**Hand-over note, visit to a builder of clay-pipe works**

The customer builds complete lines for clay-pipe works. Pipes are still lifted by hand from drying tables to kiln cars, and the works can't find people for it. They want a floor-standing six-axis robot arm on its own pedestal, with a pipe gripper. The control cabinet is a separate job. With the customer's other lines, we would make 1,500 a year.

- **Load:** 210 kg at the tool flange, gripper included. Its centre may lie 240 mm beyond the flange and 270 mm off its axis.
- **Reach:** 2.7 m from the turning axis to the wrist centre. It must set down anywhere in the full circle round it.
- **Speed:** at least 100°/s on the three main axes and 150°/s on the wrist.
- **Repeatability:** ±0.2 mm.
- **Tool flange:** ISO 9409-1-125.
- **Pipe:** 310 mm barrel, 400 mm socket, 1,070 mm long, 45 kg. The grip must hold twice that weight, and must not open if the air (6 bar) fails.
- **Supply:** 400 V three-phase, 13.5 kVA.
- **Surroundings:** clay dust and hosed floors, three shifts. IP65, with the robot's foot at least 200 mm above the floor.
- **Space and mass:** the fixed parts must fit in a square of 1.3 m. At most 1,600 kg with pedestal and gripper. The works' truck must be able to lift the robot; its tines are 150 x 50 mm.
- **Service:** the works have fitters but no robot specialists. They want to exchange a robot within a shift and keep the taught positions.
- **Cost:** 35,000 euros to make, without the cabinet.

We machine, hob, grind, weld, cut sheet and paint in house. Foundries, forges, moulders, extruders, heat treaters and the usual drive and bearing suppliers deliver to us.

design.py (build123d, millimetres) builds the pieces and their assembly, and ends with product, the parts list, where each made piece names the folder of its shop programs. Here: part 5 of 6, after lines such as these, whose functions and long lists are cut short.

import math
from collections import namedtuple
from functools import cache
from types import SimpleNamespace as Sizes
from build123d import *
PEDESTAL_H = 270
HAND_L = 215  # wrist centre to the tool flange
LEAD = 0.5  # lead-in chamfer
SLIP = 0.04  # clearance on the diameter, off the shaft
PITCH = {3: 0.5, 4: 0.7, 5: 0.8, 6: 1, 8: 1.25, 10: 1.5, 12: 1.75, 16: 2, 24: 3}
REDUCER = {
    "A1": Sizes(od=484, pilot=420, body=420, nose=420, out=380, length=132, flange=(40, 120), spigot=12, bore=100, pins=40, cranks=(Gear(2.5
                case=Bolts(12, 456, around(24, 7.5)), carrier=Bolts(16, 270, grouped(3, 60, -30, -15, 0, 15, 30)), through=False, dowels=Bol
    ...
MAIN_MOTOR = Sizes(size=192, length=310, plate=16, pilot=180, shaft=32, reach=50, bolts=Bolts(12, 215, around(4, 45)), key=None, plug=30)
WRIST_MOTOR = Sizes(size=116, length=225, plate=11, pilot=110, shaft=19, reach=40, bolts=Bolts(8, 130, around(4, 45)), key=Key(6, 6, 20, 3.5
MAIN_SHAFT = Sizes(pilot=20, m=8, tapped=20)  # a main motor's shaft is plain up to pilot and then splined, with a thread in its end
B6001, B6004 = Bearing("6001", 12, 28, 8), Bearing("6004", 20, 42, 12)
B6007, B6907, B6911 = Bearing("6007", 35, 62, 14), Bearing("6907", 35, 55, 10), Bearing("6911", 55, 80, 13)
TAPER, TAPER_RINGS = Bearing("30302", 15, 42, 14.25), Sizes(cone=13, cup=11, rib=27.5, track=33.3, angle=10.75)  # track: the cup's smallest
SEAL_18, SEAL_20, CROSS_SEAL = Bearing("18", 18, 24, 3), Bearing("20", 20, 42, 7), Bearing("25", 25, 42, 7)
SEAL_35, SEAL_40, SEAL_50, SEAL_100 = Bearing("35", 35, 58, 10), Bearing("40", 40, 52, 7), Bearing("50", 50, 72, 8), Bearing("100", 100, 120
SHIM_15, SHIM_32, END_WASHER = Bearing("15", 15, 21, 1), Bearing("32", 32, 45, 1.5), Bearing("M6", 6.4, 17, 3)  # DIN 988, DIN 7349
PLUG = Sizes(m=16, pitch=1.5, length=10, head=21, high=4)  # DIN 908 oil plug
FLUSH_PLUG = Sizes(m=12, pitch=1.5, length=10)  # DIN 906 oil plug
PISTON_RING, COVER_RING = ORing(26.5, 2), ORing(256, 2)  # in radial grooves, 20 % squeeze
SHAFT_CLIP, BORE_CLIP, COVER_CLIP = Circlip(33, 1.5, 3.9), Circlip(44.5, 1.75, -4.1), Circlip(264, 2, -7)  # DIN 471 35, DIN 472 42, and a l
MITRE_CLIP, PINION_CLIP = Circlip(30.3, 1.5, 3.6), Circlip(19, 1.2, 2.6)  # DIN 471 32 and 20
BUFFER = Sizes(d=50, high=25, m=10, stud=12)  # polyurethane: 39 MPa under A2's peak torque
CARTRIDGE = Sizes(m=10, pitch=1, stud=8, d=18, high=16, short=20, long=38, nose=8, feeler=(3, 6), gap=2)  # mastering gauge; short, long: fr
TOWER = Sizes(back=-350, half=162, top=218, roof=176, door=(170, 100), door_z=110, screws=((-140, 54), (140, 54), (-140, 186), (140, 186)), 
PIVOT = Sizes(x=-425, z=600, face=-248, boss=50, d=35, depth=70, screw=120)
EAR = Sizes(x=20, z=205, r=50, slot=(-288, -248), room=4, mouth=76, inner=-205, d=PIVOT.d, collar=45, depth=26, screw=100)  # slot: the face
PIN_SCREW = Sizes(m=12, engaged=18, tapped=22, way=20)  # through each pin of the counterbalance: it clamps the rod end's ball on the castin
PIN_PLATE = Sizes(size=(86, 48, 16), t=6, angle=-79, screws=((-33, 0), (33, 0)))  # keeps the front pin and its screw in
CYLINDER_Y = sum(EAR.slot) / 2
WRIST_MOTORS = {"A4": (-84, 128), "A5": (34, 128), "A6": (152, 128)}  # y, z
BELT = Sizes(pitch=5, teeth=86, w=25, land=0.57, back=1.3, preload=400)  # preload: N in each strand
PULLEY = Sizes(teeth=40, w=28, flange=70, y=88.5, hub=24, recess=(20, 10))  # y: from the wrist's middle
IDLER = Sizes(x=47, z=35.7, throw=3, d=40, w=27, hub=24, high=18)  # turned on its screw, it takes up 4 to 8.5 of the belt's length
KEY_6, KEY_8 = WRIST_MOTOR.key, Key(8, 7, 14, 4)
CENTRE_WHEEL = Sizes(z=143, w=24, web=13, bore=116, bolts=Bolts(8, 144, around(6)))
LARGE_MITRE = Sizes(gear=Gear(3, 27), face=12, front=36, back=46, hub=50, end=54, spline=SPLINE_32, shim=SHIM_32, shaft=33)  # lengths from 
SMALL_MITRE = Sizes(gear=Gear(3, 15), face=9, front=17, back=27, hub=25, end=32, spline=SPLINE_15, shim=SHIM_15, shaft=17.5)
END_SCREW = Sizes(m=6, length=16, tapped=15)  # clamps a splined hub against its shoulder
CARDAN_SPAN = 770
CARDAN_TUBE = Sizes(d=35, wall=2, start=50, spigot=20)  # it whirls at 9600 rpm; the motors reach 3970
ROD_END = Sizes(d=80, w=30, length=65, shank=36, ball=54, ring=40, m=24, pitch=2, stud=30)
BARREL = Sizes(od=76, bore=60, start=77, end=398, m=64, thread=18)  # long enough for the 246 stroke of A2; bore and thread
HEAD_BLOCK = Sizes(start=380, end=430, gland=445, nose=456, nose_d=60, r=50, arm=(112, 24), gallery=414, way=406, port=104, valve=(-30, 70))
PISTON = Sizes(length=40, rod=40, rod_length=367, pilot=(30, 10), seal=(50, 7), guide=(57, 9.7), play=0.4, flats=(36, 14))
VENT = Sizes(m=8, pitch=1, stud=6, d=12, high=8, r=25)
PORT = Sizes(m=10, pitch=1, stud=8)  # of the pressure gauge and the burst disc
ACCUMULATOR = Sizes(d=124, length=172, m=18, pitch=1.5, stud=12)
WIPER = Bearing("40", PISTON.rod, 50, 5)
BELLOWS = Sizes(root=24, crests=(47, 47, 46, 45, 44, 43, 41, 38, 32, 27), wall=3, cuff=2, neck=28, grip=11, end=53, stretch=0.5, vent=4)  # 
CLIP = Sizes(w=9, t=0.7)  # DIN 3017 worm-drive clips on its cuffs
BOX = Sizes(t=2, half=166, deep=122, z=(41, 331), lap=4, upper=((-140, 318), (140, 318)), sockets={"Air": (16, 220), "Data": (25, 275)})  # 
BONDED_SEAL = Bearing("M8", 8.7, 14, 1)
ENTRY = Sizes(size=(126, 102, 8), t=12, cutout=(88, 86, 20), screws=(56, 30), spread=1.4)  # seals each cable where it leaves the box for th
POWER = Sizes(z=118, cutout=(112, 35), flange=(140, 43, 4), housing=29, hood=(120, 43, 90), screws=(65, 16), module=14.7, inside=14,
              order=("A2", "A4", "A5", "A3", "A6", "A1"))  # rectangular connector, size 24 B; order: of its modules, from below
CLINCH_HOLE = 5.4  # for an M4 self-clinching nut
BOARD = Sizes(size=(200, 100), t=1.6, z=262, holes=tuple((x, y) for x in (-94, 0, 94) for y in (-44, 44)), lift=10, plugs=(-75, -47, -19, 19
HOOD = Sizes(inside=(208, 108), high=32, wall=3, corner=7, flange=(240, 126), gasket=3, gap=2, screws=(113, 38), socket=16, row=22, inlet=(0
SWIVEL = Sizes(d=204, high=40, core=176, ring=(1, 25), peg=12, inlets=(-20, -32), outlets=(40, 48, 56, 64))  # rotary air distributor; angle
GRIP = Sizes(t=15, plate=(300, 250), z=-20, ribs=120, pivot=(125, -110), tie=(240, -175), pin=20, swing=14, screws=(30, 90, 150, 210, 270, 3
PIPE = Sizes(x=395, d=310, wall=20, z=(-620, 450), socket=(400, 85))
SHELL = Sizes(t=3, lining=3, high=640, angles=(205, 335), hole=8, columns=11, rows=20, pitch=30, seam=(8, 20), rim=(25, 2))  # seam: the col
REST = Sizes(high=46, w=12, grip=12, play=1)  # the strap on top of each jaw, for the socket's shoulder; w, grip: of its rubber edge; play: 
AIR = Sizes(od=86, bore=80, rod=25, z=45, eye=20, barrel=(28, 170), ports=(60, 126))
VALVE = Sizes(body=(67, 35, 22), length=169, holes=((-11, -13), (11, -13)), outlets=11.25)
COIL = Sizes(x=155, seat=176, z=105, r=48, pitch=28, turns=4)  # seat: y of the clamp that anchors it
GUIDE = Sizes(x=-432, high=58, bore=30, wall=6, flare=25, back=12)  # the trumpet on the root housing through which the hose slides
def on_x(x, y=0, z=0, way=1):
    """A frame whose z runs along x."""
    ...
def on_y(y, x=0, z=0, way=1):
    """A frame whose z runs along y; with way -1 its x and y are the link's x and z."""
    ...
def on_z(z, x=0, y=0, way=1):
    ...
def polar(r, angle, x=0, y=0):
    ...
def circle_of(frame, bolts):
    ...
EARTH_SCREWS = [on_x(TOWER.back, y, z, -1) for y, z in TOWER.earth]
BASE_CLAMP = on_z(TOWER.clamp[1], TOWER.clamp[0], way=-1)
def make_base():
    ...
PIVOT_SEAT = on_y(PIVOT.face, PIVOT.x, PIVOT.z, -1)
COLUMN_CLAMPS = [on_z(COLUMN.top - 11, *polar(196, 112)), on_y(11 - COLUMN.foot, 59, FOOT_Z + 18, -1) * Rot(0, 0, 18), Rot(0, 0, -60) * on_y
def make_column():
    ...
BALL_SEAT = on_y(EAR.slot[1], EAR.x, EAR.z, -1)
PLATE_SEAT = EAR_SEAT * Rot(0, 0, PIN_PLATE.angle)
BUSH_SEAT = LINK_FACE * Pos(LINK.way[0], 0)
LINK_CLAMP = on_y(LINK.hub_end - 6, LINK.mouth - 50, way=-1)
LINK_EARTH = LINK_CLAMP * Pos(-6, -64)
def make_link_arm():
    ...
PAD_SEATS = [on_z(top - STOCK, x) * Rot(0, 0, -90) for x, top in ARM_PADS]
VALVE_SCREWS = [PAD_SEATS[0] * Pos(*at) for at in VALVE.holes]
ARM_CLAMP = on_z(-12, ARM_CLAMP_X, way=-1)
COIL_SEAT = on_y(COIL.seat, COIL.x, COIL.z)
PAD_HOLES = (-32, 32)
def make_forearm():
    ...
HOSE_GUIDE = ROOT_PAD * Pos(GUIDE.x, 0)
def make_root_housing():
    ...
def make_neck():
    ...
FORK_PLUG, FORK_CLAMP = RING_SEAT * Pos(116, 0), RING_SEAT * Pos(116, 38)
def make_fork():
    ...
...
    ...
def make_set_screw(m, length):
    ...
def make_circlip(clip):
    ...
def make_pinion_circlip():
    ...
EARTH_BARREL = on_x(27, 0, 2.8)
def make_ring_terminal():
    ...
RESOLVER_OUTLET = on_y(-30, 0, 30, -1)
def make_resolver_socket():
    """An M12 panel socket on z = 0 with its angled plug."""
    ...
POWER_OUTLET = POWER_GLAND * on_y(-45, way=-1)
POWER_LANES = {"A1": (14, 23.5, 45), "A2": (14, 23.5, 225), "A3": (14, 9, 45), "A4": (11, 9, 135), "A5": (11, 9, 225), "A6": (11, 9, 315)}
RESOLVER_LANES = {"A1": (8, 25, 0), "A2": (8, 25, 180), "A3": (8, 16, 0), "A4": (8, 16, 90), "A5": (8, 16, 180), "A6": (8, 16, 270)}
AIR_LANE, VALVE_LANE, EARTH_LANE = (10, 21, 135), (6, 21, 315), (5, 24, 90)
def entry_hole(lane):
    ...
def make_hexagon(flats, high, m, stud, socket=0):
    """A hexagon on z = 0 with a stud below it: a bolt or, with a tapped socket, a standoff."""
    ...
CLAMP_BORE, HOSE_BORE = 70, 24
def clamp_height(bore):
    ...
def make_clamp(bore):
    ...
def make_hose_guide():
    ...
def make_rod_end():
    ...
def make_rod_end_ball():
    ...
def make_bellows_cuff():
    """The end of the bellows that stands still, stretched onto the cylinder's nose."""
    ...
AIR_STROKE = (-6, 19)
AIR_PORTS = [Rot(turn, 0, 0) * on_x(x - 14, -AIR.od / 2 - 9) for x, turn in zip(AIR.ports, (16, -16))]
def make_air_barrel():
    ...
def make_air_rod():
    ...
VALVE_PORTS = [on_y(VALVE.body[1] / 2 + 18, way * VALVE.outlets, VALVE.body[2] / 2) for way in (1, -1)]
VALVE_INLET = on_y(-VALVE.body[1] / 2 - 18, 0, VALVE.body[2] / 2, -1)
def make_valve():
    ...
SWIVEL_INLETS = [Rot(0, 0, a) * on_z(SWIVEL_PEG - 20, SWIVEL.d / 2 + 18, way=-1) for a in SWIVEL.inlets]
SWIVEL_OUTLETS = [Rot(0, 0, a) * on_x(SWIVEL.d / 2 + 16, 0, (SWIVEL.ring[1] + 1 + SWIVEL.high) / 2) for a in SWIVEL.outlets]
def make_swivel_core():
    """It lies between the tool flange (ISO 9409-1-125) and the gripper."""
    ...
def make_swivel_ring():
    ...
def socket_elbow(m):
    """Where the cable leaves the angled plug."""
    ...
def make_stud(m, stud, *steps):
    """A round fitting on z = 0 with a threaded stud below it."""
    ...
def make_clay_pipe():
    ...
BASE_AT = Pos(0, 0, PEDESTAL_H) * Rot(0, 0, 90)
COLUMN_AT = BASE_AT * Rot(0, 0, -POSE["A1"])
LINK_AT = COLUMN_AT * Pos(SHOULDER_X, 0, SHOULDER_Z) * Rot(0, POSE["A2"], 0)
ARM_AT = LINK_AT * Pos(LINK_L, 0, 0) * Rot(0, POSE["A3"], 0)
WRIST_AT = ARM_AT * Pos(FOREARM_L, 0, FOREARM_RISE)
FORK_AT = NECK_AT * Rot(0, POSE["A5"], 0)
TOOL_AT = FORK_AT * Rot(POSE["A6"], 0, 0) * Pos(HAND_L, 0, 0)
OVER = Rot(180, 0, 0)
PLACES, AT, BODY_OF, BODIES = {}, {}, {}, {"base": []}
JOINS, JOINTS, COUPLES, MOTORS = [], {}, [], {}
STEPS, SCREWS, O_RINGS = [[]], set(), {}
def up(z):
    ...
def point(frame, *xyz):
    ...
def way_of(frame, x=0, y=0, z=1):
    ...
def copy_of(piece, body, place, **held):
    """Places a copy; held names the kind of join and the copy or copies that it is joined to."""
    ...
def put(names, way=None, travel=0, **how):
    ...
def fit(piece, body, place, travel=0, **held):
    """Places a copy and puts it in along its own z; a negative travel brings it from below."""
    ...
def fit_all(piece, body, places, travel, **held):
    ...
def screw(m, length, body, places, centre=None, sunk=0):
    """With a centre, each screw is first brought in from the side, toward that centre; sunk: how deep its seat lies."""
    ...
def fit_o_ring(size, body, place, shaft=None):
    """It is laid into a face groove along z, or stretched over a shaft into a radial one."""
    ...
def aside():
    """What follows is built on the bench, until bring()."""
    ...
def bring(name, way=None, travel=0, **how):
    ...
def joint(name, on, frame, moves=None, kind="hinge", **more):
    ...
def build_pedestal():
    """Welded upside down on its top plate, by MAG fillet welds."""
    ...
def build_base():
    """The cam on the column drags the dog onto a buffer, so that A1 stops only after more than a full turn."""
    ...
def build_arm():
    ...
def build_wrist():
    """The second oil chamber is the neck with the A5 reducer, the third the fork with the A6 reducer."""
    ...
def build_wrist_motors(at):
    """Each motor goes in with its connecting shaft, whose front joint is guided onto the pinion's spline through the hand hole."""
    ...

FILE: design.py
PIVOT_AT = COLUMN_AT * Pos(PIVOT.x, CYLINDER_Y, PIVOT.z)
EYE_FROM_PIVOT = (PIVOT_AT.inverse() * LINK_AT * Pos(EAR.x, CYLINDER_Y, EAR.z)).position
SPAN = EYE_FROM_PIVOT.length
CYLINDER_AT = PIVOT_AT * Rot(0, -math.degrees(math.atan2(EYE_FROM_PIVOT.Z, EYE_FROM_PIVOT.X)), 0)
BELLOWS_L = SPAN - BELLOWS.end - HEAD_BLOCK.end


def build_counterbalance():
    """Oil round the rod, at 175 bar with the link arm upright, pulls with 27 kN; fully out, with 38 kN. Its threads are locked with adhesive.

    It is pinned in place without pressure, then filled through the lower coupling and bled through the upper one; it is let down the same way."""
    line = CYLINDER_AT * on_x(0)
    rod_at = line * up(SPAN - ROD_END.length - PISTON.rod_length)
    rear_at, front_at = CYLINDER_AT * on_y(0), CYLINDER_AT * on_y(0, SPAN) * Rot(0, 0, 180)
    aside()
    head = fit("Cylinder head", "cylinder", line)
    fit("Barrel", "cylinder", line, -30, weld=head)  # MAG, all round
    fit("Rod seal", "cylinder", line * up(GLAND_END) * OVER, 380)
    fit("Rod bush", "cylinder", line * up(HEAD_BLOCK.gallery), -380, press=head)
    fit("Rod wiper", "cylinder", line * up(HEAD_BLOCK.nose - WIPER.w), 20, press=head)
    aside()
    fit("Piston rod", "rod", rod_at)
    fit_o_ring(PISTON_RING, "rod", rod_at * up(sum(PISTON_ROD["grooves"][1][1:]) / 2), "Piston rod-1")
    fit("Piston", "rod", rod_at, -45)
    put([copy_of("Piston seal", "rod", rod_at * up(PISTON_DISC["grooves"][0][1]), press="Piston-1")], in_place="opened")  # stretched into its groove
    put([copy_of("Guide strip", "rod", rod_at * up(PISTON_DISC["grooves"][1][1]))], in_place="wound")
    bring("piston", way_of(line, z=-1), SPAN)
    fit("End cap", "cylinder", line, -25)
    fit("Vent filter", "cylinder", line * VENT_SEAT, 40)
    cuff_at = line * up(HEAD_BLOCK.end)
    fit("Large hose clip", "cylinder", cuff_at * up(3), BELLOWS_L + 20, clamp="Bellows cuff-1")  # both clips go on slack, and are tightened last
    put([copy_of("Bellows cuff", "cylinder", cuff_at, press=head), copy_of("Bellows", "rod", cuff_at, press="Rod end-2")], way_of(line), BELLOWS_L + 20)
    fit("Small hose clip", "rod", cuff_at * up(BELLOWS_L - CLIP.w - LEAD), 50, clamp="Bellows-1")
    put([copy_of("Rod end", "cylinder", rear_at), copy_of("Rod end ball", "column", rear_at)], way_of(line, z=-1), 35)
    put([copy_of("Rod end", "rod", front_at), copy_of("Rod end ball", "link arm", front_at)], way_of(line), 35)
    fit_all("Accumulator", "cylinder", [line * at for at in HEAD_PORTS], 14)
    for plug, valve in zip(HEAD_PLUGS, HEAD_VALVES):
        fit("Oil plug", "cylinder", line * plug, 15)
        fit("Filling coupling", "cylinder", line * valve, 15)
    fit("Burst disc", "cylinder", line * HEAD_RELIEF, 15)
    fit("Pressure gauge", "cylinder", line * HEAD_GAUGE, 15)
    bring("counterbalance", path=[way_of(CYLINDER_AT, 0, 0, 400)])
    for piece, body, seat, pin in (("Eye pin", "link arm", LINK_AT * BALL_SEAT, EAR), ("Pivot pin", "column", COLUMN_AT * PIVOT_SEAT, PIVOT)):
        fit(piece, body, seat, 130)
        screw(PIN_SCREW.m, pin.screw, body, [seat * up(screw_seat(pin))], sunk=20)
    fit("Pin plate", "link arm", LINK_AT * PLATE_SEAT, 20)
    screw(6, 16, "link arm", [LINK_AT * PLATE_SEAT * Pos(*at, PIN_PLATE.t) for at in PIN_PLATE.screws])
    joint("cylinder", "column", rear_at, range=[-2, 30])
    joint("rod", "cylinder", line * up(HEAD_BLOCK.end), kind="slide", range=[BARREL.start + BARREL.thread + PISTON.length - point(line.inverse() * rod_at)[2], BARREL.end - point(line.inverse() * rod_at)[2]])
    return front_at


BOX_AT = BASE_AT * Plane((TOWER.back, 0, BOX_MID), x_dir=(0, -1, 0), z_dir=(-1, 0, 0)).location
BOARD_AT = BOX_AT * Pos(0, BOARD.z - BOX_MID, BOARD.lift)
HOOD_AT = BOARD_AT * up(BOX.t + HOOD.gap - BOARD.lift)
RESOLVER_AT = [HOOD_AT * Pos(x, y, HOOD.high + HOOD.wall) for x, y in HOOD_SOCKETS]
POWER_AT = BOX_AT * POWER_WALL
ENTRY_AT = BOX_AT * Pos(0, TOWER.door_z - BOX_MID, BOX.t)
EARTH_AT = [BASE_AT * at * up(BOX.t) * Rot(0, 0, 90) for at in EARTH_SCREWS]
SOCKET_AT = {name: BOX_AT * on_x(-BOX.half, z - BOX_MID, BOX.deep / 2, -1) * Rot(0, 0, 50) for name, (_, z) in BOX.sockets.items()}


def build_box():
    """A tray with welded seams, shut by a gasketed lid. It is bedded on the base with flange sealant, and its clinch nuts take their screws with thread sealant."""
    aside()
    box = fit("Connector box", "base", BOX_AT)
    for way in (1, -1):  # TIG, all along
        fit("Box end", "base", BOX_AT * on_y(way * (BOX_HIGH - BOX.t) / 2 + BOX.t / 2, way=-1), -20 * way, weld=box)
    fit_all("Board standoff", "base", [BOARD_AT * Pos(x, y, -BOARD.lift) for x, y in BOARD.holes], -15, press=box)
    fit_all("Clinch nut", "base", [BOX_AT * Pos(*at) * OVER for at in BOX_HOLES[CLINCH_HOLE]], 10, press=box)
    fit_all("Clinch nut", "base", [POWER_AT * Pos(x, y, -BOX.t) * OVER for x, y in four(*POWER.screws)], 10, press=box)
    fit("Resolver board", "base", BOARD_AT, 130)
    screw(3, 6, "base", [BOARD_AT * Pos(x, y, BOARD.t) for x, y in BOARD.holes])  # with thread sealant
    fit("Hood gasket", "base", HOOD_AT * up(-HOOD.gap), 130)
    aside()
    fit("Board hood", "base", HOOD_AT)
    fit_all("Resolver socket", "base", RESOLVER_AT, 15)
    fit_all("Lock nut M16", "base", [at * up(-HOOD.wall) * OVER for at in RESOLVER_AT], 15)
    bring("board hood", way_of(HOOD_AT), 130)
    screw(4, 10, "base", [HOOD_AT * Pos(x, y, HOOD.wall) for x, y in four(*HOOD.screws)])
    for name, at in SOCKET_AT.items():
        fit(f"{name} socket", "base", at, 30)
        fit(f"Lock nut M{BOX.sockets[name][0]}", "base", at * up(-BOX.t) * OVER, 25)
    socket = fit("Power socket", "base", POWER_AT, 30)
    screw(4, 10, "base", [POWER_AT * Pos(x, y, POWER.flange[2]) for x, y in four(*POWER.screws)])
    lower, upper = ([BASE_AT * on_x(TOWER.back - BOX.t, y, z, -1) for y, z in places] for places in (TOWER.screws, BOX.upper))
    fit_all("Lid standoff", "base", upper, 20)
    for piece, z in (("Bonded seal", BOX.t), ("Nut M8", BOX.t + BONDED_SEAL.w)):
        fit_all(piece, "base", [at * OVER * up(z) for at in upper], 20)
    bring("connector box", way_of(BOX_AT), 80)
    fit_all("Lid standoff", "base", lower, 20)
    fit_all("Earth terminal", "base", EARTH_AT, 20)
    screw(8, 16, "base", [at * up(1) for at in EARTH_AT])
    fit("Cable entry", "base", ENTRY_AT, 130)
    screw(4, 20, "base", [ENTRY_AT * Pos(x, y, ENTRY.t) for x, y in four(*ENTRY.screws)])
    aside()
    lid = fit("Box lid", "base", BOX_AT * up(BOX.deep + BOX.t) * Rot(0, 0, 90) * OVER)
    fit("Lid gasket", "base", AT[lid] * up(BOX.t), 130, glue=lid)
    bring("box lid", way_of(BOX_AT), 130)
    fit_all("Bonded seal", "base", [at * up(BOX.deep) for at in lower + upper], 10)
    screw(8, 16, "base", [at * up(BOX.deep + BONDED_SEAL.w) for at in lower + upper])
    fit("Power plug", "base", POWER_AT, 30, clamp=socket)


GRIP_AT = TOOL_AT * up(GRIP.z)
JAWS = {"near": GRIP_AT, "far": GRIP_AT * OVER}
AIR_AT = {side: frame * Pos(GRIP.pivot[0], -GRIP.pivot[1], AIR.z) * Rot(0, 0, math.degrees(math.atan2(GRIP.tie[1] + GRIP.pivot[1], GRIP.tie[0] - GRIP.pivot[0]))) for side, frame in JAWS.items()}
SWIVEL_AT = FORK_AT * on_x(HAND_L)
HOSE_CLAMPS = (("forearm", ARM_AT * PAD_SEATS[1] * Pos(PAD_HOLES[0], 0) * Rot(0, 0, 110)), ("forearm", ARM_AT * COIL_SEAT * Rot(0, 0, 90)), ("fork", FORK_AT * FORK_CLAMP * Rot(0, 0, -25)))


def build_gripper():
    """Two jaws, alike but for the end that bears the rest; each is pulled shut by an air cylinder that hangs on the other's pivot pin. The welds are MAG fillets.

    2720 N on a lever of 82 mm press each jaw on with 830 N; on rubber they hold three times the pipe's 440 N.
    Wet dust can halve that, so a rest on top of each jaw carries the pipe by its socket's shoulder.
    A piloted check valve on each cylinder keeps it shut if a hose bursts or the air fails."""
    face = TOOL_AT * on_x(0)
    fit("Flange dowel", "flange", face * DOWEL_AT * up(-10), 15, press="Tool flange-1")
    put([copy_of("Air swivel core", "flange", face), copy_of("Air swivel ring", "fork", SWIVEL_AT)], way_of(face), 40)
    aside()
    back = fit("Gripper plate", "flange", face * up(SWIVEL.high))
    frame_ribs = [copy_of("Frame rib", "flange", frame * up(GRIP.ribs - 1.5 * GRIP.t - 0.4), weld=back) for frame in JAWS.values()]
    put(frame_ribs, way_of(face), 20)
    bring("gripper frame", way_of(face), 20)
    screw(10, 70, "flange", circle_of(face * up(PLATE_X), GRIP_BOLTS))
    for side, frame in JAWS.items():
        jaw, curve = f"{side} jaw", frame * Pos(PIPE.x, 0) * Rot(0, 0, SHELL.angles[0])
        aside()
        shell = fit("Jaw shell", jaw, curve)
        ribs = [copy_of("Jaw rib", jaw, frame * up(way * GRIP.ribs - GRIP.t / 2), weld=shell) for way in (1, -1)]
        rims = [copy_of("Jaw rim", jaw, curve * up(way * (SHELL.high - SHELL.rim[0]) / 2), weld=shell) for way in (1, -1)]
        put(ribs + rims, way_of(frame, 0, -1, 0), 120)
        put([copy_of("Jaw lining", jaw, curve, glue=shell)], way_of(frame, 0, 1, 0), 120)
        over = side == "far"  # that jaw is turned over, but its rest is on top too
        rest_at = GRIP_AT * Pos(PIPE.x, 0, SHELL.high / 2) * Rot(0, 0, SHELL.angles[0] - 180 * over)
        rest = fit("Socket rest", jaw, rest_at * up(REST.high / 2), 60, weld=rims[over])
        fit("Rest lining", jaw, rest_at, 40, glue=rest)
        for rib, way in zip(ribs, (1, -1)):
            fit("Jaw bush", jaw, AT[rib] * Pos(*GRIP.pivot), way * 20, press=rib)
        put([copy_of(piece, f"{side} {body}", AIR_AT[side]) for piece, body in (("Air cylinder barrel", "cylinder"), ("Air cylinder rod", "rod"))], way_of(AIR_AT[side], -1, 0, 0), 200)
        fit("Jaw pin", jaw, frame * Pos(*GRIP.tie), 2 * GRIP_PIN_HALF + 10, press=ribs)
        bring(jaw, way_of(frame, 0, -1, 0), 300)
        joint(jaw, "flange", frame * Pos(*GRIP.pivot) * OVER, range=[0, GRIP.swing])
        joint(f"{side} cylinder", "flange", AIR_AT[side], range=[-12, 2])
        joint(f"{side} rod", f"{side} cylinder", AIR_AT[side] * on_x(150), kind="slide", range=list(AIR_STROKE))
    for side, frame in JAWS.items():
        collars = [AIR_AT[side] * turn * up(AIR.eye / 2 + 0.1) for turn in (Pos(), OVER)]
        put([copy_of("Set collar", "flange", at) for at in collars], way_of(frame, 0, 1, 0), 80)
        fit("Jaw pin", "flange", frame * Pos(GRIP.pivot[0], -GRIP.pivot[1]), 2 * GRIP_PIN_HALF + 10, press=frame_ribs)
        fit_all("Set screw", "flange", [at * COLLAR_SCREW for at in collars], 12)
    fit("Gripper valve", "forearm", ARM_AT * PAD_SEATS[0], 30)
    screw(4, 30, "forearm", [ARM_AT * at * up(VALVE.body[2]) for at in VALVE_SCREWS])
    for body, at in HOSE_CLAMPS:
        fit("Hose clamp", body, at, 15)
    fit("Hose guide", "forearm", WRIST_AT * HOSE_GUIDE, 15)
    fit("Clay pipe", "flange", TOOL_AT * Pos(PIPE.x, 0), 1000)


build_pedestal()
build_base()
build_arm()
build_wrist_motors(build_wrist())
ROD_EYE_AT = build_counterbalance()
build_box()
build_gripper()


# ================================================================ cables and hoses
FRAME_OF = {"base": BASE_AT, "column": COLUMN_AT, "link arm": LINK_AT, "forearm": ARM_AT, "fork": FORK_AT, "flange": TOOL_AT}
CABLES = []


def way_points(body, *stations):
    """Stations (point, direction) in a link's own frame."""
    return [(body, Vector(point(FRAME_OF[body], *at)), Vector(way_of(FRAME_OF[body], *way)).normalized()) for at, way in stations]


def through_clamp(body, seat, way):
    return way_points(body, (point(seat, 0, 0, clamp_height(CLAMP_BORE)), way))


def terminal(body, frame, way=1):
    return [(body, frame.position, Vector(way_of(frame, z=way)))]


def strand(stations, radius, angle):
    """The way of one cable that lies at a radius and angle in the bundle through the stations."""
    side, out = Vector(0, 0, 1), []
    for k, (body, at, way) in enumerate(stations):
        before = stations[max(k - 1, 0)][2]
        side = (side - (before + way) * side.dot(way) / (1 + before.dot(way))).normalized()
        u, v = polar(radius, angle)
        out.append((body, at + side * u + way.cross(side) * v, way))
    return out


def from_box(stations, lane):
    """The same from the connector box on, through the cable's own hole in the entry plate."""
    _, radius, angle = lane
    plate_faces = way_points("base", *(((TOWER.back + x, 0, TOWER.door_z), (1, 0, 0)) for x in (-BOX.t - ENTRY.t - 3, 1)))
    return strand(plate_faces, ENTRY.spread * radius, angle) + strand(stations, radius, angle)


def cable(d, finish, stations):
    CABLES.append({"d": d, "finish": finish, "through": [[body, list(at), list(way)] for body, at, way in stations]})


def lay_harness():
    """The bundle is held fast in every clamp and in the elbow's bush, and slides nowhere: it twists in the tube for A1, and hangs in a free bow across A2 and across A3."""
    trunk = through_clamp("base", BASE_CLAMP, (1, 0, 0)) + way_points("base", ((-100, 0, 110), (1, 0, 0)), ((0, 0, 215), (0, 0, 1))) + way_points("column", ((0, 0, 460), (0, 0, 1)))
    to_link = (way_points("column", ((25, 85, 565), (0.3, 1, 0)), ((18, 172, 512), (-0.55, 0.4, -0.7))) + through_clamp("column", COLUMN_CLAMPS[0], (-1, 0, 0))
               + way_points("column", ((-205, 275, 470), (-0.9, 0.45, -0.1)), ((-335, 195, 445), (-0.25, -1, -0.15)), ((-325, 20, 412), (0.25, -1, -0.22)))
               + through_clamp("column", COLUMN_CLAMPS[2], way_of(COLUMN_CLAMPS[2], 1, 0, 0)) + way_points("column", ((-110, -268, 326), (1, -0.35, 0)))
               + through_clamp("column", COLUMN_CLAMPS[1], way_of(COLUMN_CLAMPS[1], 1, 0, 0)) + way_points("column", ((220, -335, 400), (0.9, -0.3, 0.3)), ((290, -390, 465), (0.1, -0.6, 0.75)))
               + way_points("link arm", ((-160, -432, -38), (-0.55, 0, 0.8)), ((-215, -370, 10), (-0.2, 1, 0.15))) + through_clamp("link arm", LINK_CLAMP, (1, 0, 0)))
    up_the_arm = (to_link + way_points("link arm", ((220, -265, 0), (1, 0, 0)), ((880, -243, 0), (1, 0, 0)), (point(BUSH_SEAT), (0.05, -1, 0)), ((1015, -422, -35), (0.65, -0.5, -0.55)))
                  + way_points("forearm", ((180, -395, -25), (0.75, 0.55, 0.4)), ((295, -215, -15), (0.25, 0.95, -0.25))) + through_clamp("forearm", ARM_CLAMP, (0, 1, 0))
                  + way_points("forearm", ((275, 150, -65), (-0.6, 0.8, -0.1))))
    under_elbow = up_the_arm + way_points("forearm", ((150, 175, -130), (-0.8, -0.3, -0.55)), ((0, 120, -180), (-1, 0, 0)))
    branches = {
        "A1": way_points("column", ((-28, 80, 535), (-0.3, 1, 0.1)), ((-95, 132, 560), (-1, 0, 0.4))),
        "A2": way_points("column", ((35, 70, 610), (0.5, 0.8, 0.4)), ((168, 113, 638), (1, 0.15, 0))),
        "A3": up_the_arm,
        **{axis: under_elbow + way_points("forearm", ((-162, (3 * y + 120) / 4, -45), (-0.15, (y - 120) / 250, 1))) for axis, (y, _) in WRIST_MOTORS.items()},
    }
    for k, (axis, unit) in enumerate(MOTORS.items()):
        x, y = entry_hole(POWER_LANES[axis])
        bow = terminal("base", ENTRY_AT * on_x(x - 56, y, ENTRY.t + (64 if x > 0 else 51)))
        starts = (terminal("base", POWER_AT * Pos((POWER.order.index(axis) - 2.5) * POWER.module, 0, -POWER.inside), -1) + bow,
                  terminal("base", RESOLVER_AT[k] * RESOLVER_OUTLET) + way_points("base", ((-436, -0.7 * BOARD.plugs[k], 180), (0, 0.006 * BOARD.plugs[k], -1))))
        for finish, start, lane, socket in zip(("black rubber", "#2c6672 plastic"), starts, (POWER_LANES[axis], RESOLVER_LANES[axis]), motor_sockets(unit.sizes)):
            cable(lane[0], finish, start + from_box(trunk + branches[axis], lane) + terminal(unit.body, unit.frame * socket * up(48), -1))
    for at, place in zip(RESOLVER_AT, [*((x, BOARD.row) for x in BOARD.plugs), BOARD.inlet]):  # flat leads under the hood, plugged into the board
        cable(1.2, "light grey plastic", terminal("base", at * up(-8), -1) + terminal("base", BOARD_AT * Pos(*place, BOARD.t), -1))
    cable(8, "#2c6672 plastic", terminal("base", SOCKET_AT["Data"] * up(-14), -1) + way_points("base", ((-450, 92, 225), (-0.1, -0.4, -1)), ((-452, 35, 172), (0.4, -1, 0)))
          + terminal("base", RESOLVER_AT[-1] * RESOLVER_OUTLET, -1))
    cable(EARTH_LANE[0], "#9bc53d plastic", terminal("base", POWER_AT * Pos(-3.4 * POWER.module, 10, -POWER.inside), -1) + way_points("base", ((-380, 102, 72), (1, -0.6, 0.4))) + terminal("base", EARTH_AT[0] * EARTH_BARREL, -1))
    cable(EARTH_LANE[0], "#9bc53d plastic", terminal("base", EARTH_AT[1] * EARTH_BARREL) + way_points("base", ((-382, -88, 84), (-1, 0.2, 0)), ((-402, -58, 100), (0, 1, 0.5))) + from_box(trunk + to_link, EARTH_LANE)
          + way_points("link arm", ((-76, -240, 8), (0.5, 0.3, -1)), ((-72, -236, -38), (-0.3, 0.1, -1))) + terminal("link arm", LINK_AT * LINK_EARTH * EARTH_BARREL, -1))
    to_valve, valve = trunk + up_the_arm + way_points("forearm", ((160, 215, 10), (-0.75, 0.1, 0.65)), ((115, 205, 112), (-0.2, -0.1, 1)), ((45, 210, 184), (-1, -0.05, 0.4))), ARM_AT * PAD_SEATS[0]
    cable(AIR_LANE[0], "#2a7fc0 plastic", terminal("base", SOCKET_AT["Air"] * up(-14), -1) + way_points("base", ((-456, 50, 135), (-0.1, -1, -0.9))) + from_box(to_valve, AIR_LANE)
          + way_points("forearm", ((-105, 135, 220), (-1, -0.5, 0.1)), ((-160, 55, 226), (0, -1, 0.1))) + terminal("forearm", valve * VALVE_INLET, -1))
    cable(VALVE_LANE[0], "light grey plastic", terminal("base", SOCKET_AT["Data"] * Pos(-7, 0, -14), -1) + way_points("base", ((-435, 105, 215), (0, -0.4, -1))) + from_box(to_valve, VALVE_LANE)
          + terminal("forearm", valve * on_x(-VALVE.length / 2, 0, VALVE.body[2] / 2)))
    outlets = {"Power": POWER_AT * POWER_OUTLET, **{name: at * socket_elbow(BOX.sockets[name][0]) for name, at in SOCKET_AT.items()}}
    for name, d, finish, y in (("Power", 24, "grey rubber", 232), ("Air", 12, "#2a7fc0 plastic", 180), ("Data", 14, "#2a7fc0 plastic", 205)):
        cable(d, finish, terminal("base", outlets[name]) + way_points("base", ((-570, y, -80), (0, 0, -1)), ((-420, y - 30, d / 2 - PEDESTAL_H), (1, -0.2, 0)), ((-100, y - 110, d / 2 - PEDESTAL_H), (1, -0.4, 0))))


def lay_hoses():
    """A twin hose runs from the valve through a coil beside the forearm, and past the A5 axis to the swivel's ring: the coil pays out for A4 and draws it back.

    The swivel takes the air across A6, and four hoses that turn with the gripper lead from it to the cylinders."""
    c, (pad_clamp, anchor, fork_clamp) = COIL, (terminal(body, at * on_x(0, 0, clamp_height(HOSE_BORE))) for body, at in HOSE_CLAMPS)
    middle = c.seat + clamp_height(HOSE_BORE) + c.r
    guide = terminal("forearm", WRIST_AT * HOSE_GUIDE * on_x(0, 0, GUIDE.high))
    before = (way_points("forearm", ((120, 5, 256), (1, 0.1, 0.08))) + pad_clamp
              + way_points("forearm", ((392, 112, 215), (0.15, 0.75, -0.65)), ((325, 180, 166), (-1, 0.2, -0.05)), ((215, 196, 168), (-1, 0.05, 0))) + anchor)
    after = (way_points("forearm", ((275, 200, 100), (0.5, 0, -1)), ((370, 196, 58), (1, -0.05, -0.05))) + guide + way_points("fork", ((-55, 205, -40), (0.65, 0.1, -0.75)), ((45, 192, -104), (0.75, -0.55, 0.3))) + fork_clamp
             + way_points("fork", ((162, 131, -39), (1, -0.4, -0.4))))
    loop = way_points("flange", ((45, 125, 138), (0.5, 0.8, 0.35)), ((125, 205, 125), (0.7, 0.45, -0.55)), ((150, 205, 35), (-0.3, -0.5, -0.8)))
    for k, (outlet, inlet, port) in enumerate(zip(VALVE_PORTS, SWIVEL_INLETS, AIR_PORTS)):
        coil = way_points("forearm", *(((c.x + 5.5 - 11 * k + c.pitch * a / 360, *polar(c.r, 180 + a, middle, c.z)), (c.pitch / math.tau, *polar(c.r, 270 + a))) for a in range(60, 360 * c.turns, 60)))
        cable(10, "light grey plastic", terminal("forearm", ARM_AT * PAD_SEATS[0] * outlet) + strand(before, 5.5, 90 + 180 * k) + coil + strand(after, 5.5, 180 * k + 180) + terminal("fork", SWIVEL_AT * inlet, -1))
        for n, (side, at) in enumerate(AIR_AT.items()):
            entry = way_points("flange", ((76 + 26 * n, 115, GRIP.z + (AIR.z + 24 * k - 12) * (1 - 2 * n)), (0, -1, 0)))
            cable(6, "#d8404a plastic", terminal("flange", TOOL_AT * on_x(0) * SWIVEL_OUTLETS[2 * k + n]) + strand(loop, 4.5, 180 * k + 90 * n) + entry + terminal(f"{side} cylinder", at * port * up(21 * n), 1 - 2 * n))


lay_harness()
lay_hoses()

# ================================================================ parts list
ORANGE, BLACK, GREY, WHITE, STEEL = "#f07a35 paint", "#1b1c1f paint", "#bdbdb4 paint", "#dad5cb paint", "bright steel"
IRON, ALLOY, MILD, C45, TOUGH, CASE = "ductile iron", "aluminium A356", "mild steel S235", "steel C45", "alloy steel 42CrMo4", "case-hardening steel 16MnCr5"
MADE = {
    (IRON, BLACK): ["Base"],
    (IRON, ORANGE): ["Column", "Link arm", "Neck", "Fork"],
    (ALLOY, ORANGE): ["Forearm", "Root housing"],
    ("aluminium 6061-T6", ORANGE): ["Elbow cover", "A5 cap", "Oval cover", "Hand cover"],
    (CASE, STEEL): ["A1 pinion", "A2 pinion", "A3 pinion", "A4 pinion", "A5 pinion", "A6 pinion", "Centre wheel", "A4 wheel", "A5 wheel", "A6 wheel",
                    "Large mitre gear", "Small mitre gear", "A6 shaft"],
    (TOUGH, STEEL): ["A5 tube", "Cross shaft", "Trunnion", "Stop dog"],
    (TOUGH, "blackened steel"): ["Tool flange", "Eye pin", "Pivot pin"],
    (C45, STEEL): ["Bearing spacer", "Piston", "Cable tube"],
    ("stainless steel 303", STEEL): ["Notch pin"],
    ("hardened shaft steel", STEEL): ["Jaw pin"],
    (C45, "chrome"): ["Piston rod"],
    (C45, BLACK): ["End cap"],
    ("structural steel S355", BLACK): ["Barrel", "Stop cam", "Dog cover", "A1 gauge holder", "Pin plate"],
    ("structural steel S355", ORANGE): ["A4 gauge holder", "Swivel stay"],
    ("structural steel S355", STEEL): ["Connecting tube", "Shaft stub"],
    ("cast steel", BLACK): ["Cylinder head"],
    (MILD, GREY): ["Pedestal top", "Pedestal leg", "Pedestal foot", "Knee brace", "Foot gusset"],
    (MILD, "#8f9c9c paint"): ["Fork pocket"],
    (MILD, WHITE): ["Gripper plate", "Frame rib", "Jaw rib", "Jaw shell", "Jaw rim", "Socket rest"],
    ("rubber NBR", "grey rubber"): ["Jaw lining", "Rest lining"],
    ("rubber NBR", "black rubber"): ["Cover gasket"],
    ("steel DC01", BLACK): ["Connector box", "Box end"],
    ("steel DC01", "#6f7b7c paint"): ["Box lid"],
    ("PC-ABS V0", "dark grey plastic"): ["Board hood"],
    ("foam", "black rubber"): ["Hood gasket", "Lid gasket"],  # closed-cell EPDM
    ("FR4", "green plastic"): ["Resolver board"],
}
PIECES = {name: {"folder": name.lower().replace(" ", "_"), "material": material, "finish": finish} for (material, finish), names in MADE.items() for name in names}


def thread(at, m, length, male=False, pitch=0):
    """A thread that runs from a frame down its z."""
    return {"male": male, "d": m, "pitch": pitch or PITCH[m], "from": point(at), "to": point(at, 0, 0, -length)}


def buy(name, what, material=None, finish=STEEL, grams=0, *threads, **more):
    PIECES[name] = {"bought": what, **({"material": material, "finish": finish, "grams": grams} if material else {}), **({"threads": list(threads)} if threads else {}), **more}


PIECES["Barrel"]["threads"] = [thread(up(BARREL.start) * OVER, BARREL.m, BARREL.thread, pitch=2)]
PIECES["End cap"]["threads"] = [thread(up(BARREL.start + BARREL.thread), BARREL.m, BARREL.thread - 4, True, 2), thread(up(ROD_END.length - 4), ROD_END.m, ROD_END.stud - 4, True, 2)]
PIECES["Piston rod"]["threads"] = [thread(up(z), ROD_END.m, ROD_END.stud - 4, True, 2) for z in (-PISTON.pilot[1] - 4, PISTON.rod_length + ROD_END.stud)]
PIECES["Piston"]["threads"] = [thread(up(-PISTON.pilot[1]), ROD_END.m, ROD_END.stud, pitch=2)]

# Rated and peak torque in N m, speed in degrees a second. Ratios 256, 268, 247, 128, 133 and 109: at these speeds the motors make 5250, 5140, 4610, 3830, 3820 and 3970 rpm.
# Stretched out with its payload, the arm weighs 11200 N m on A2: the counterbalance takes 7400 and the drive 3800.
RATING = {"A1": (6100, 12000, 123), "A2": (6700, 17000, 115), "A3": (4900, 12000, 112), "A4": (1300, 2600, 179), "A5": (1300, 2600, 172), "A6": (800, 1600, 219)}
TURNS_WITH = {"A5": {"with": "A4"}, "A6": {"with": "A5"}}
# Case, carrier, one disc, one crank, one main bearing
REDUCER_GRAMS = {"A1": (40000, 46000, 12000, 2400, 1000), "A2": (26000, 36000, 12000, 3100, 1300), "A3": (13000, 17000, 6300, 1600, 650),
                 "A4": (6800, 5600, 1500, 1300, 130), "A5": (3400, 3300, 1100, 1200, 90), "A6": (3200, 2800, 900, 400, 50)}
for axis, r in REDUCER.items():
    unit, (case, carrier, disc, crank, race) = f"cycloidal reducer {r.od} x {r.length}, {r.pins} pins, {RATING[axis][0]} N m, with main bearings", REDUCER_GRAMS[axis]
    buy(f"{axis} reducer case", unit, IRON, {"A1": BLACK, "A6": "aluminium"}.get(axis, ORANGE), case)
    buy(f"{axis} reducer carrier", unit, IRON, "blackened steel", carrier, *[thread(at * OVER, r.carrier.m, carrier_depth(r)) for at in circle_of(Pos(), r.carrier) if not r.through],
        *[thread(A1_DRAIN, FLUSH_PLUG.m, FLUSH_PLUG.length + 4, pitch=FLUSH_PLUG.pitch)] * (axis == "A1"))
    for part, grams in (("disc", disc), ("crank", crank), ("main bearing", race)):
        buy(f"{axis} reducer {part}", unit, "bearing steel 100Cr6", STEEL, grams, *[thread(up(INPUT_END["A6"][1]), END_SCREW.m, END_SCREW.tapped)] * (axis == "A6" and part == "crank"))
    for part in ("seal", "O-ring"):
        buy(f"{axis} reducer {part}", unit, "rubber NBR", "black rubber", r.out // 20)
    if axis == "A1":
        buy("A1 reducer sun", unit, CASE, STEEL, 3400, *[thread(at, 8, 13) for at in circle_of(on_z(CENTRE_WHEEL.z), CENTRE_WHEEL.bolts)])
# The main motors are wound for 69 V and the wrist motors for 90 V at 1000 rpm (1.14 and 1.49 N m/A); their power is that in continuous duty, at 3000 rpm.
for kind, unit, m, masses in (("Main motor", "AC servomotor 400 V 6 kW, to 5400 rpm, 32 N m at standstill, 75 N m peak, flange 192, splined shaft, with 24 V brake and resolver", MAIN_MOTOR, (8200, 10500, 5600, 3200, 200)),
                              ("Wrist motor", "AC servomotor 400 V 3 kW, to 4000 rpm, 12 N m at standstill, 25 N m peak, flange 116, with 24 V brake and resolver", WRIST_MOTOR, (2300, 3200, 1500, 900, 200))):
    for part, material, finish, grams in zip(("housing", "stator", "rotor", "brake", "resolver"), ("aluminium", "copper", "steel", "steel", "steel"), (BLACK, "copper", STEEL, STEEL, STEEL), masses):
        buy(f"{kind} {part}", unit, material, finish, grams, *[thread(at, m.plug, 10, True, 1) for at in motor_sockets(m) if part == "housing"])
    buy(f"{kind} plug", f"keyed circular cable plug for a servomotor, M{m.plug} coupling nut", "zinc", "nickel", 4 * m.plug, thread(Pos(), m.plug, 10, pitch=1))
PIECES["Main motor rotor"]["threads"] = [thread(up(MAIN_MOTOR.reach), MAIN_SHAFT.m, MAIN_SHAFT.tapped)]
for b, grams in ((B6001, 22), (TAPER, 98), (B6004, 68), (B6007, 150), (B6907, 74), (B6911, 186)):
    kind = f"tapered roller bearing {b.name}, C 22.4 kN, C0 20 kN" if b is TAPER else f"ball bearing {b.name}-2RS C3"
    for part, share in zip(("inner", "outer"), (0.65, 0.35) if b is TAPER else (0.35, 0.65)):
        buy(f"Bearing {b.name} {part}", *([f"BEARING {b.name}"] if b in (B6001, B6004) else [f"{kind}, {b.bore} x {b.od} x {b.w}", "bearing steel 100Cr6", STEEL, round(grams * share)]))
for s, grams in ((SEAL_18, 1.5), (SEAL_20, 14), (CROSS_SEAL, 12), (SEAL_35, 30), (SEAL_40, 14), (SEAL_50, 37), (SEAL_100, 90)):
    buy(f"Seal {s.name}", f"rotary shaft seal {s.bore} x {s.od} x {s.w}, type A, FKM", "rubber FKM", "black rubber", grams)
for key, grams in ((KEY_6, 5), (KEY_8, 5)):
    buy(f"Key {key.w}", f"parallel key DIN6885 A {key.w} x {key.h} x {key.length}, steel C45", C45, STEEL, grams)
for m, length in sorted(SCREWS):  # grade 10.9, tightened to torque, with thread-locking adhesive
    buy(f"Screw M{m}x{length}", f"ISO4762 M{m}x{length}")
for name, size in O_RINGS.items():
    buy(name, f"ORING {size.bore}x{size.cord}")  # NBR

for name, what, grams in (("Air", "bulkhead air coupling 10 bar with non-return valve", 80), ("Data", "potted data connector 24 V, 17 poles", 200)):
    m = BOX.sockets[name][0]
    buy(f"{name} socket", f"{what}, M{m} panel socket with angled plug", "zinc", "nickel", grams, thread(Pos(), m, 14, True, 1.5))
    buy(f"Lock nut M{m}", f"lock nut M{m}x1.5", "brass", "nickel", round(0.6 * m), thread(up(5), m, 5, pitch=1.5))
for name, grams in (("socket", 550), ("plug", 650)):
    buy(f"Power {name}", "heavy-duty rectangular connector size 24 B: bulkhead housing with gasket and locking clip at each end, hood with M32 elbow gland, six modules 690 V of 3 x 40 A and 4 x 10 A, earthed frame", "aluminium", "#8f9c9c paint", grams)
buy("Resolver socket", "M12 panel socket IP67, 8 poles and screen, M16x1.5, with nine-core flat lead and angled cable plug", "brass", "nickel", 45, thread(Pos(), HOOD.socket, 8, True, 1.5))
for shim, grams in ((SHIM_15, 1.3), (SHIM_32, 9)):
    buy(f"Shim {shim.name}", f"shim ring DIN 988 {shim.bore} x {shim.od} x {shim.w}, or up to 0.2 thinner or thicker as the backlash asks", "steel", STEEL, grams)
buy("Round pin", "locating pin DIN 6321 B 20 x 22, hardened", "steel", STEEL, 62)
buy("Flattened pin", "locating pin DIN 6321 C 20 x 22, hardened", "steel", STEEL, 46)
buy("Dowel 16", "ISO2338 16x40")
buy("Dowel 8", "ISO2338 8x20")
buy("Dowel 6", "ISO2338 6x20")
buy("Dowel sleeve", "ground locating sleeve 16 x 13 x 12, for an M12 screw", "steel", STEEL, 6)
buy("Flange dowel", "ISO2338 10x20")
buy("Base bolt", "ISO4017 M24x60")
buy("Base washer", "ISO7089 M24")
buy("Pocket washer", "heavy washer DIN 7349 M16, 17 x 40 x 6", "steel", "zinc steel", 48)
buy("End washer", "heavy washer DIN 7349 M6, 6.4 x 17 x 3", "steel", "blackened steel", 5)
buy("Copper ring", "sealing washer DIN 7603 A 8 x 12 x 1", "copper", "copper", 0.5)
for kind, flanges, grams in (("Flanged", "two", 590), ("Plain", "no", 575)):
    buy(f"{kind} pulley", f"timing pulley 5M, {PULLEY.teeth} teeth, {BELT.w} mm belt, splined bore 14.5, {flanges} flanges", "steel", STEEL, grams)
buy("Idler hub", f"eccentric belt tension roller {IDLER.d} x {IDLER.w}, sealed ball bearings, for M8", "steel", STEEL, 60)
buy("Idler roller", PIECES["Idler hub"]["bought"], "steel", STEEL, 155)
buy("Mitre circlip", "shaft circlip DIN 471 32 x 1.5, groove 30.3 x 1.6", "spring steel", "blackened steel", 3.5, flexible=True)
buy("Shaft circlip", "shaft circlip DIN 471 35 x 1.5, groove 33 x 1.6", "spring steel", "blackened steel", 4, flexible=True)
buy("Pinion circlip", "shaft circlip DIN 471 20 x 1.2, groove 19 x 1.3", "spring steel", "blackened steel", 1.3)
buy("Bore circlip", "bore circlip DIN 472 42 x 1.75, groove 44.5 x 1.85", "spring steel", "blackened steel", 5.4, flexible=True)
buy("Cover circlip", "light bore circlip without lugs 260 x 2, groove 264 x 2.1", "spring steel", "blackened steel", 85, flexible=True)
buy("Clinch nut", "CLINCH M4")
buy("Nut M8", "ISO4032 M8")
buy("Bonded seal", "bonded sealing washer M8, 8.7 x 14 x 1, steel with NBR lip", "steel", "zinc steel", 0.6)
buy("Cable entry", "split cable entry plate 126 x 102, IP65, with gasket and 15 slit strain-relief grommets", "PA6", "black plastic", 150)
buy("Earth terminal", "crimp ring terminal M8, 4-6 mm2, for the protective earth", "copper", "tin", 2.5)
buy("Flush plug", "taper screw plug DIN906 M12x1.5, steel, hexagon socket 6", "steel", "blackened steel", 7, thread(Pos(), FLUSH_PLUG.m, FLUSH_PLUG.length, True, FLUSH_PLUG.pitch))
buy("Timing belt", f"timing belt round-tooth {BELT.pitch} mm, {BELT.w} wide, endless, {BELT.pitch * BELT.teeth} long, carbon cords", "rubber", "#b59a3c rubber", 37, flexible=True)
buy("Needle bearing", "drawn cup needle bearing HK1816, 18 x 24 x 16", "bearing steel 100Cr6", STEEL, 18)
buy("Pinion needle bearing", "drawn cup needle bearing HK2516, 25 x 32 x 16, C 15.6 kN", "bearing steel 100Cr6", STEEL, 27)
buy("Joint yoke", "universal joint DIN 808 40 x 84, needle bearings, to 4000 rpm, bores 19 with keyway or spline", "steel", "blackened steel", 240)
buy("Joint cross yoke", PIECES["Joint yoke"]["bought"], "steel", "blackened steel", 300)
buy("Joint sliding yoke", PIECES["Joint yoke"]["bought"], "steel", "blackened steel", 310)
buy("Oil plug", "screw plug DIN 908 M16x1.5 with seal, to 400 bar", "steel", "zinc steel", 22, thread(Pos(), PLUG.m, PLUG.length, True, PLUG.pitch))
for name, reach in (("Short gauge", CARTRIDGE.short), ("Long gauge", CARTRIDGE.long)):
    buy(name, f"mastering gauge cartridge M10x1 x {reach}, with cap", "steel", "blackened steel", 35, thread(Pos(), CARTRIDGE.m, CARTRIDGE.stud, True, CARTRIDGE.pitch))
buy("Harness clamp", "hinged cable clamp 70 with rubber insert and M8 stud", "PA6", "black plastic", 70, thread(Pos(), 8, 10, True))
buy("Hose clamp", "hinged hose clamp 24 with rubber insert and M8 stud", "PA6", "black plastic", 18, thread(Pos(), 8, 10, True))
buy("Hose guide", "hinged trumpet guide 30 for sliding hoses, with M8 stud", "PA6", "black plastic", 55, thread(Pos(), 8, 10, True))
buy("Elbow bush", "split cable clamping bush 54 with rubber insert and fixing tab", "PA6", "#1f5fa8 plastic", 45)
buy("Tube guard", "push-in cable protection bush for a 90 bore", "PA6", "black plastic", 25)
buy("Stop buffer", "solid polyurethane stop buffer 50 x 25, 95 Shore A, M10 stud", "TPU", "black rubber", 85, thread(Pos(), BUFFER.m, BUFFER.stud, True))
buy("Wrist buffer", "solid polyurethane buffer plug 25 x 20, 95 Shore A", "TPU", "black rubber", 12)
buy("Dog buffer", "solid polyurethane buffer block 56 x 30 x 20, 95 Shore A", "TPU", "black rubber", 40)
buy("Rod end", "maintenance-free hydraulic rod end, 35 bore, M24x2: hard-chromed ball in a PTFE fabric liner, sealed on both sides, C 210 kN", "steel", BLACK, 800, thread(on_x(ROD_END.length), ROD_END.m, ROD_END.stud + 3, pitch=ROD_END.pitch))
buy("Rod end ball", PIECES["Rod end"]["bought"], "bearing steel 100Cr6", STEEL, 300)
buy("Rod seal", "hydraulic rod seal 40 x 50 x 7, 400 bar", "rubber NBR", "black rubber", 5)
buy("Rod bush", "guide bush 40 x 50 x 24", "phosphor bronze", "bronze", 145)
buy("Piston seal", "hydraulic piston seal 60 x 50 x 7, 400 bar", "rubber NBR", "black rubber", 6)
buy("Guide strip", "piston guide band 9.7 x 1.5 for a 60 bore, PTFE and bronze", "PTFE", "bronze", 8, flexible=True)
buy("Vent filter", "sintered bronze vent filter M8x1", "phosphor bronze", "bronze", 6, thread(Pos(), VENT.m, VENT.stud, True, VENT.pitch))
buy("Filling coupling", "self-sealing hydraulic filling and test coupling M16x1.5, 630 bar, with cap", "steel", "blackened steel", 75, thread(Pos(), PLUG.m, PLUG.length, True, PLUG.pitch))
buy("Burst disc", "screw-in burst disc 315 bar, M10x1", "steel", "zinc steel", 25, thread(Pos(), PORT.m, PORT.stud, True, PORT.pitch))
buy("Rod wiper", "metal-cased rod wiper 40 x 50 x 5", "rubber NBR", "black rubber", 7)
for name, grams in (("Bellows cuff", 15), ("Bellows", 195)):
    buy(name, "rod bellows with cuffs 59 and 35, ten folds, 70 to 380 long, vented", "rubber", "black rubber", grams)
for name, span, grams in (("Large", "50-70", 24), ("Small", "32-50", 20)):
    buy(f"{name} hose clip", f"worm-drive hose clip DIN 3017 {span} x 9", "stainless steel 304", "stainless steel", grams)
buy("Accumulator", "diaphragm accumulator 0.95 l, 330 bar, nitrogen, M18x1.5", "steel", BLACK, 3600, thread(Pos(), ACCUMULATOR.m, ACCUMULATOR.stud, True, ACCUMULATOR.pitch))
buy("Pressure gauge", "back-entry pressure gauge 40, 0 to 400 bar, M10x1", "brass", "#d9c34a plastic", 70, thread(Pos(), PORT.m, PORT.stud, True, PORT.pitch))
buy("Board standoff", "STANDOFF M3x10")
buy("Lid standoff", f"hexagon standoff M8 x {BOX.deep - BOX.t}, male and female", "steel", "zinc steel", 130, thread(Pos(), 8, 14, True), thread(up(BOX.deep - BOX.t), 8, 18))
buy("Jaw bush", "wrapped composite bush 20 x 23 x 15", "steel", "tin-plated steel", 11)
buy("Set collar", "set collar DIN 705 A 20", "steel", "blackened steel", 52, thread(COLLAR_SCREW * up(-2), 6, 6))
buy("Set screw", "ISO4026 M6x8")
buy("Air cylinder barrel", "round air cylinder 80 x 25, double acting, 2720 N pull at 6 bar, with eyes, elbows and piloted check valve", "aluminium", "dark grey paint", 1560)
buy("Air cylinder rod", PIECES["Air cylinder barrel"]["bought"], "steel", "chrome", 1100)
buy("Gripper valve", "pneumatic solenoid valve 5/2, G1/4, 24 V DC, two coils, with push-in fittings", "aluminium", "aluminium", 340)
buy("Air swivel core", "rotary air distributor for robot flange ISO 9409-1-125, two passages, 10 bar, endless, with push-in fittings", "aluminium", "aluminium", 3000)
buy("Air swivel ring", PIECES["Air swivel core"]["bought"], "aluminium", "aluminium", 700)
buy("Clay pipe", "socketed clay pipe 310 x 1070", "ceramic", "#5d463f paint", 45000, prop=True)


def placed(name, piece):
    return [place * piece for place in PLACES[name]]


if __name__ == "__main__":
    a1, a2, a3, a4, a5, a6 = map(reducer_parts, REDUCER)
    main_motor, wrist_motor = motor_parts(MAIN_MOTOR), motor_parts(WRIST_MOTOR)
    assembly = Compound(children=[
        *placed("Pedestal top", make_pedestal_top()),  # Pedestal top
        *placed("Pedestal leg", make_leg()),  # Pedestal leg
        *placed("Pedestal foot", plate(**PEDESTAL_FOOT)),  # Pedestal foot
        *placed("Knee brace", plate(**KNEE_BRACE)),  # Knee brace
        *placed("Foot gusset", plate(**FOOT_GUSSET)),  # Foot gusset
        *placed("Base", make_base()),  # Base
        *placed("Fork pocket", plate(**FORK_POCKET)),  # Fork pocket
        *placed("Stop dog", make_stop_dog()),  # Stop dog
        *placed("Dog cover", plate(**DOG_COVER)),  # Dog cover
        *placed("Stop cam", plate(**STOP_CAM_PLATE)),  # Stop cam
        *placed("A1 gauge holder", plate(**A1_HOLDER_PLATE)),  # A1 gauge holder
        *placed("A4 gauge holder", plate(**A4_HOLDER_PLATE)),  # A4 gauge holder
        *placed("Swivel stay", plate(**STAY_PLATE)),  # Swivel stay
        *placed("Notch pin", make_notch_pin()),  # Notch pin
        *placed("Cable tube", turned_part(**CABLE_TUBE_SLEEVE)),  # Cable tube
        *placed("Connector box", make_connector_box()),  # Connector box
        *placed("Box lid", make_box_lid()),  # Box lid
        *placed("Box end", plate(**BOX_END)),  # Box end
        *placed("Lid gasket", plate(**BOX_GASKET)),  # Lid gasket
        *placed("Resolver board", plate(**RESOLVER_BOARD)),  # Resolver board
        *placed("Board hood", make_board_hood()),  # Board hood
        *placed("Hood gasket", plate(**HOOD_GASKET)),  # Hood gasket
        *placed("Column", make_column()),  # Column
        *placed("Link arm", make_link_arm()),  # Link arm
        *placed("Elbow cover", turned_part(**ELBOW_COVER)),  # Elbow cover
        *placed("Forearm", make_forearm()),  # Forearm
        *placed("Hand cover", plate(**HAND_COVER)),  # Hand cover
        *placed("Root housing", make_root_housing()),  # Root housing
        *placed("Neck", make_neck()),  # Neck
        *placed("Fork", make_fork()),  # Fork
        *placed("A5 cap", turned_part(**A5_CAP)),  # A5 cap
        *placed("Oval cover", make_oval_cover()),  # Oval cover
        *placed("Cover gasket", plate(**COVER_GASKET)),  # Cover gasket
        *placed("Tool flange", turned_part(**TOOL_FLANGE_DISC)),  # Tool flange
        *placed("Centre wheel", make_centre_wheel()),  # Centre wheel
        *placed("A1 pinion", make_main_pinion("A1")),  # A1 pinion
        *placed("A2 pinion", make_main_pinion("A2")),  # A2 pinion
        *placed("A3 pinion", make_main_pinion("A3")),  # A3 pinion
        *placed("A4 pinion", make_root_pinion("A4")),  # A4 pinion
        *placed("A5 pinion", make_root_pinion("A5")),  # A5 pinion
        *placed("A6 pinion", make_root_pinion("A6")),  # A6 pinion
        *placed("A4 wheel", make_wheel("A4")),  # A4 wheel
        *placed("A5 wheel", make_wheel("A5")),  # A5 wheel
        *placed("A6 wheel", make_wheel("A6")),  # A6 wheel
        *placed("Large mitre gear", make_mitre_gear(LARGE_MITRE)),  # Large mitre gear
        *placed("Small mitre gear", make_mitre_gear(SMALL_MITRE)),  # Small mitre gear
        *placed("Connecting tube", ring(CARDAN_TUBE.d - 2 * CARDAN_TUBE.wall, CARDAN_TUBE.d, CARDAN_TUBE.start, CARDAN_SPAN - CARDAN_TUBE.start)),  # Connecting tube
        *placed("Shaft stub", turned_part(**SHAFT_STUB)),  # Shaft stub
        *placed("A5 tube", turned_part(**A5_TUBE)),  # A5 tube
        *placed("A6 shaft", turned_part(**A6_SHAFT)),  # A6 shaft
        *placed("Cross shaft", turned_part(**CROSS_SHAFT)),  # Cross shaft
        *placed("Trunnion", turned_part(**TRUNNION_SLEEVE)),  # Trunnion
        *placed("Bearing spacer", turned_part(**BEARING_SPACER)),  # Bearing spacer
        *placed("Cylinder head", make_cylinder_head()),  # Cylinder head
        *placed("Barrel", turned_part(**BARREL_TUBE)),  # Barrel
        *placed("End cap", turned_part(**END_CAP)),  # End cap
        *placed("Piston rod", make_piston_rod()),  # Piston rod
        *placed("Piston", turned_part(**PISTON_DISC)),  # Piston
        *placed("Eye pin", turned_part(**EYE_PIN)),  # Eye pin
        *placed("Pivot pin", turned_part(**PIVOT_PIN)),  # Pivot pin
        *placed("Pin plate", plate(**PIN_KEEPER)),  # Pin plate
        *placed("Air swivel core", make_swivel_core()),  # Air swivel core
        *placed("Air swivel ring", make_swivel_ring()),  # Air swivel ring
        *placed("Gripper plate", plate(**BACK_PLATE)),  # Gripper plate
        *placed("Frame rib", plate(**FRAME_RIB)),  # Frame rib
        *placed("Jaw rib", plate(**JAW_RIB)),  # Jaw rib
        *placed("Jaw shell", make_curved_sheet(SHELL_R, SHELL.t, SHELL_HOLES)),  # Jaw shell
        *placed("Jaw lining", make_curved_sheet(PIPE.d / 2, SHELL.lining)),  # Jaw lining
        *placed("Jaw rim", make_jaw_rim()),  # Jaw rim
        *placed("Socket rest", make_curved_sheet(RIM_R - SHELL.t / 2, SHELL.t, high=REST.high)),  # Socket rest
        *placed("Rest lining", make_rest_lining()),  # Rest lining
        *placed("Jaw pin", turned_part(**JAW_PIN)),  # Jaw pin
        *placed("Clay pipe", make_clay_pipe()),  # Clay pipe
        *placed("Air cylinder barrel", make_air_barrel()),  # Air cylinder barrel
        *placed("Air cylinder rod", make_air_rod()),  # Air cylinder rod
        *placed("Gripper valve", make_valve()),  # Gripper valve
        *placed("Hose clamp", make_clamp(HOSE_BORE)),  # Hose clamp
        *placed("Hose guide", make_hose_guide()),  # Hose guide
        *placed("Jaw bush", ring(GRIP.pin + 0.06, GRIP.pin + 3, 0, GRIP.t)),  # Jaw bush
        *placed("Set collar", make_set_collar()),  # Set collar
        *placed("Set screw", make_set_screw(6, 8)),  # Set screw
        *placed("Flush plug", make_set_screw(FLUSH_PLUG.m, FLUSH_PLUG.length)),  # Flush plug
        *placed("Shaft circlip", make_circlip(SHAFT_CLIP)),  # Shaft circlip
        *placed("Mitre circlip", make_circlip(MITRE_CLIP)),  # Mitre circlip
        *placed("Pinion circlip", make_pinion_circlip()),  # Pinion circlip
        *placed("Bore circlip", make_circlip(BORE_CLIP)),  # Bore circlip
        *placed("Cover circlip", make_circlip(COVER_CLIP)),  # Cover circlip
        *placed("Clinch nut", turned_part([(2, -0.9), (2.7, -0.9), (2.7, 0), (3.95, 0), (3.95, 2), (2, 2)])),  # Clinch nut
        *placed("Resolver socket", make_resolver_socket()),  # Resolver socket
        *placed("Earth terminal", make_ring_terminal()),  # Earth terminal
        *placed("Rod end", make_rod_end()),  # Rod end
        *placed("Rod end ball", make_rod_end_ball()),  # Rod end ball
        *placed("Rod seal", make_u_seal(PISTON.rod - SLIP, *PISTON.seal)),  # Rod seal
        *placed("Rod bush", ring(PISTON.rod + SLIP, PISTON.seal[0], 0, GLAND_END - PISTON.seal[1] - HEAD_BLOCK.gallery)),  # Rod bush
        *placed("Piston seal", make_u_seal(PISTON.seal[0], BARREL.bore, PISTON.seal[1])),  # Piston seal
        *placed("Guide strip", ring(PISTON.guide[0], BARREL.bore - SLIP, 0, PISTON.guide[1])),  # Guide strip
        *placed("Vent filter", make_hexagon(VENT.d, VENT.high, VENT.m, VENT.stud)),  # Vent filter
        *placed("Filling coupling", make_stud(PLUG.m, PLUG.length, (PLUG.head, 9), (15, 13), (20, 34))),  # Filling coupling
        *placed("Burst disc", make_hexagon(14, 18, PORT.m, PORT.stud)),  # Burst disc
        *placed("Bellows cuff", make_bellows_cuff()),  # Bellows cuff
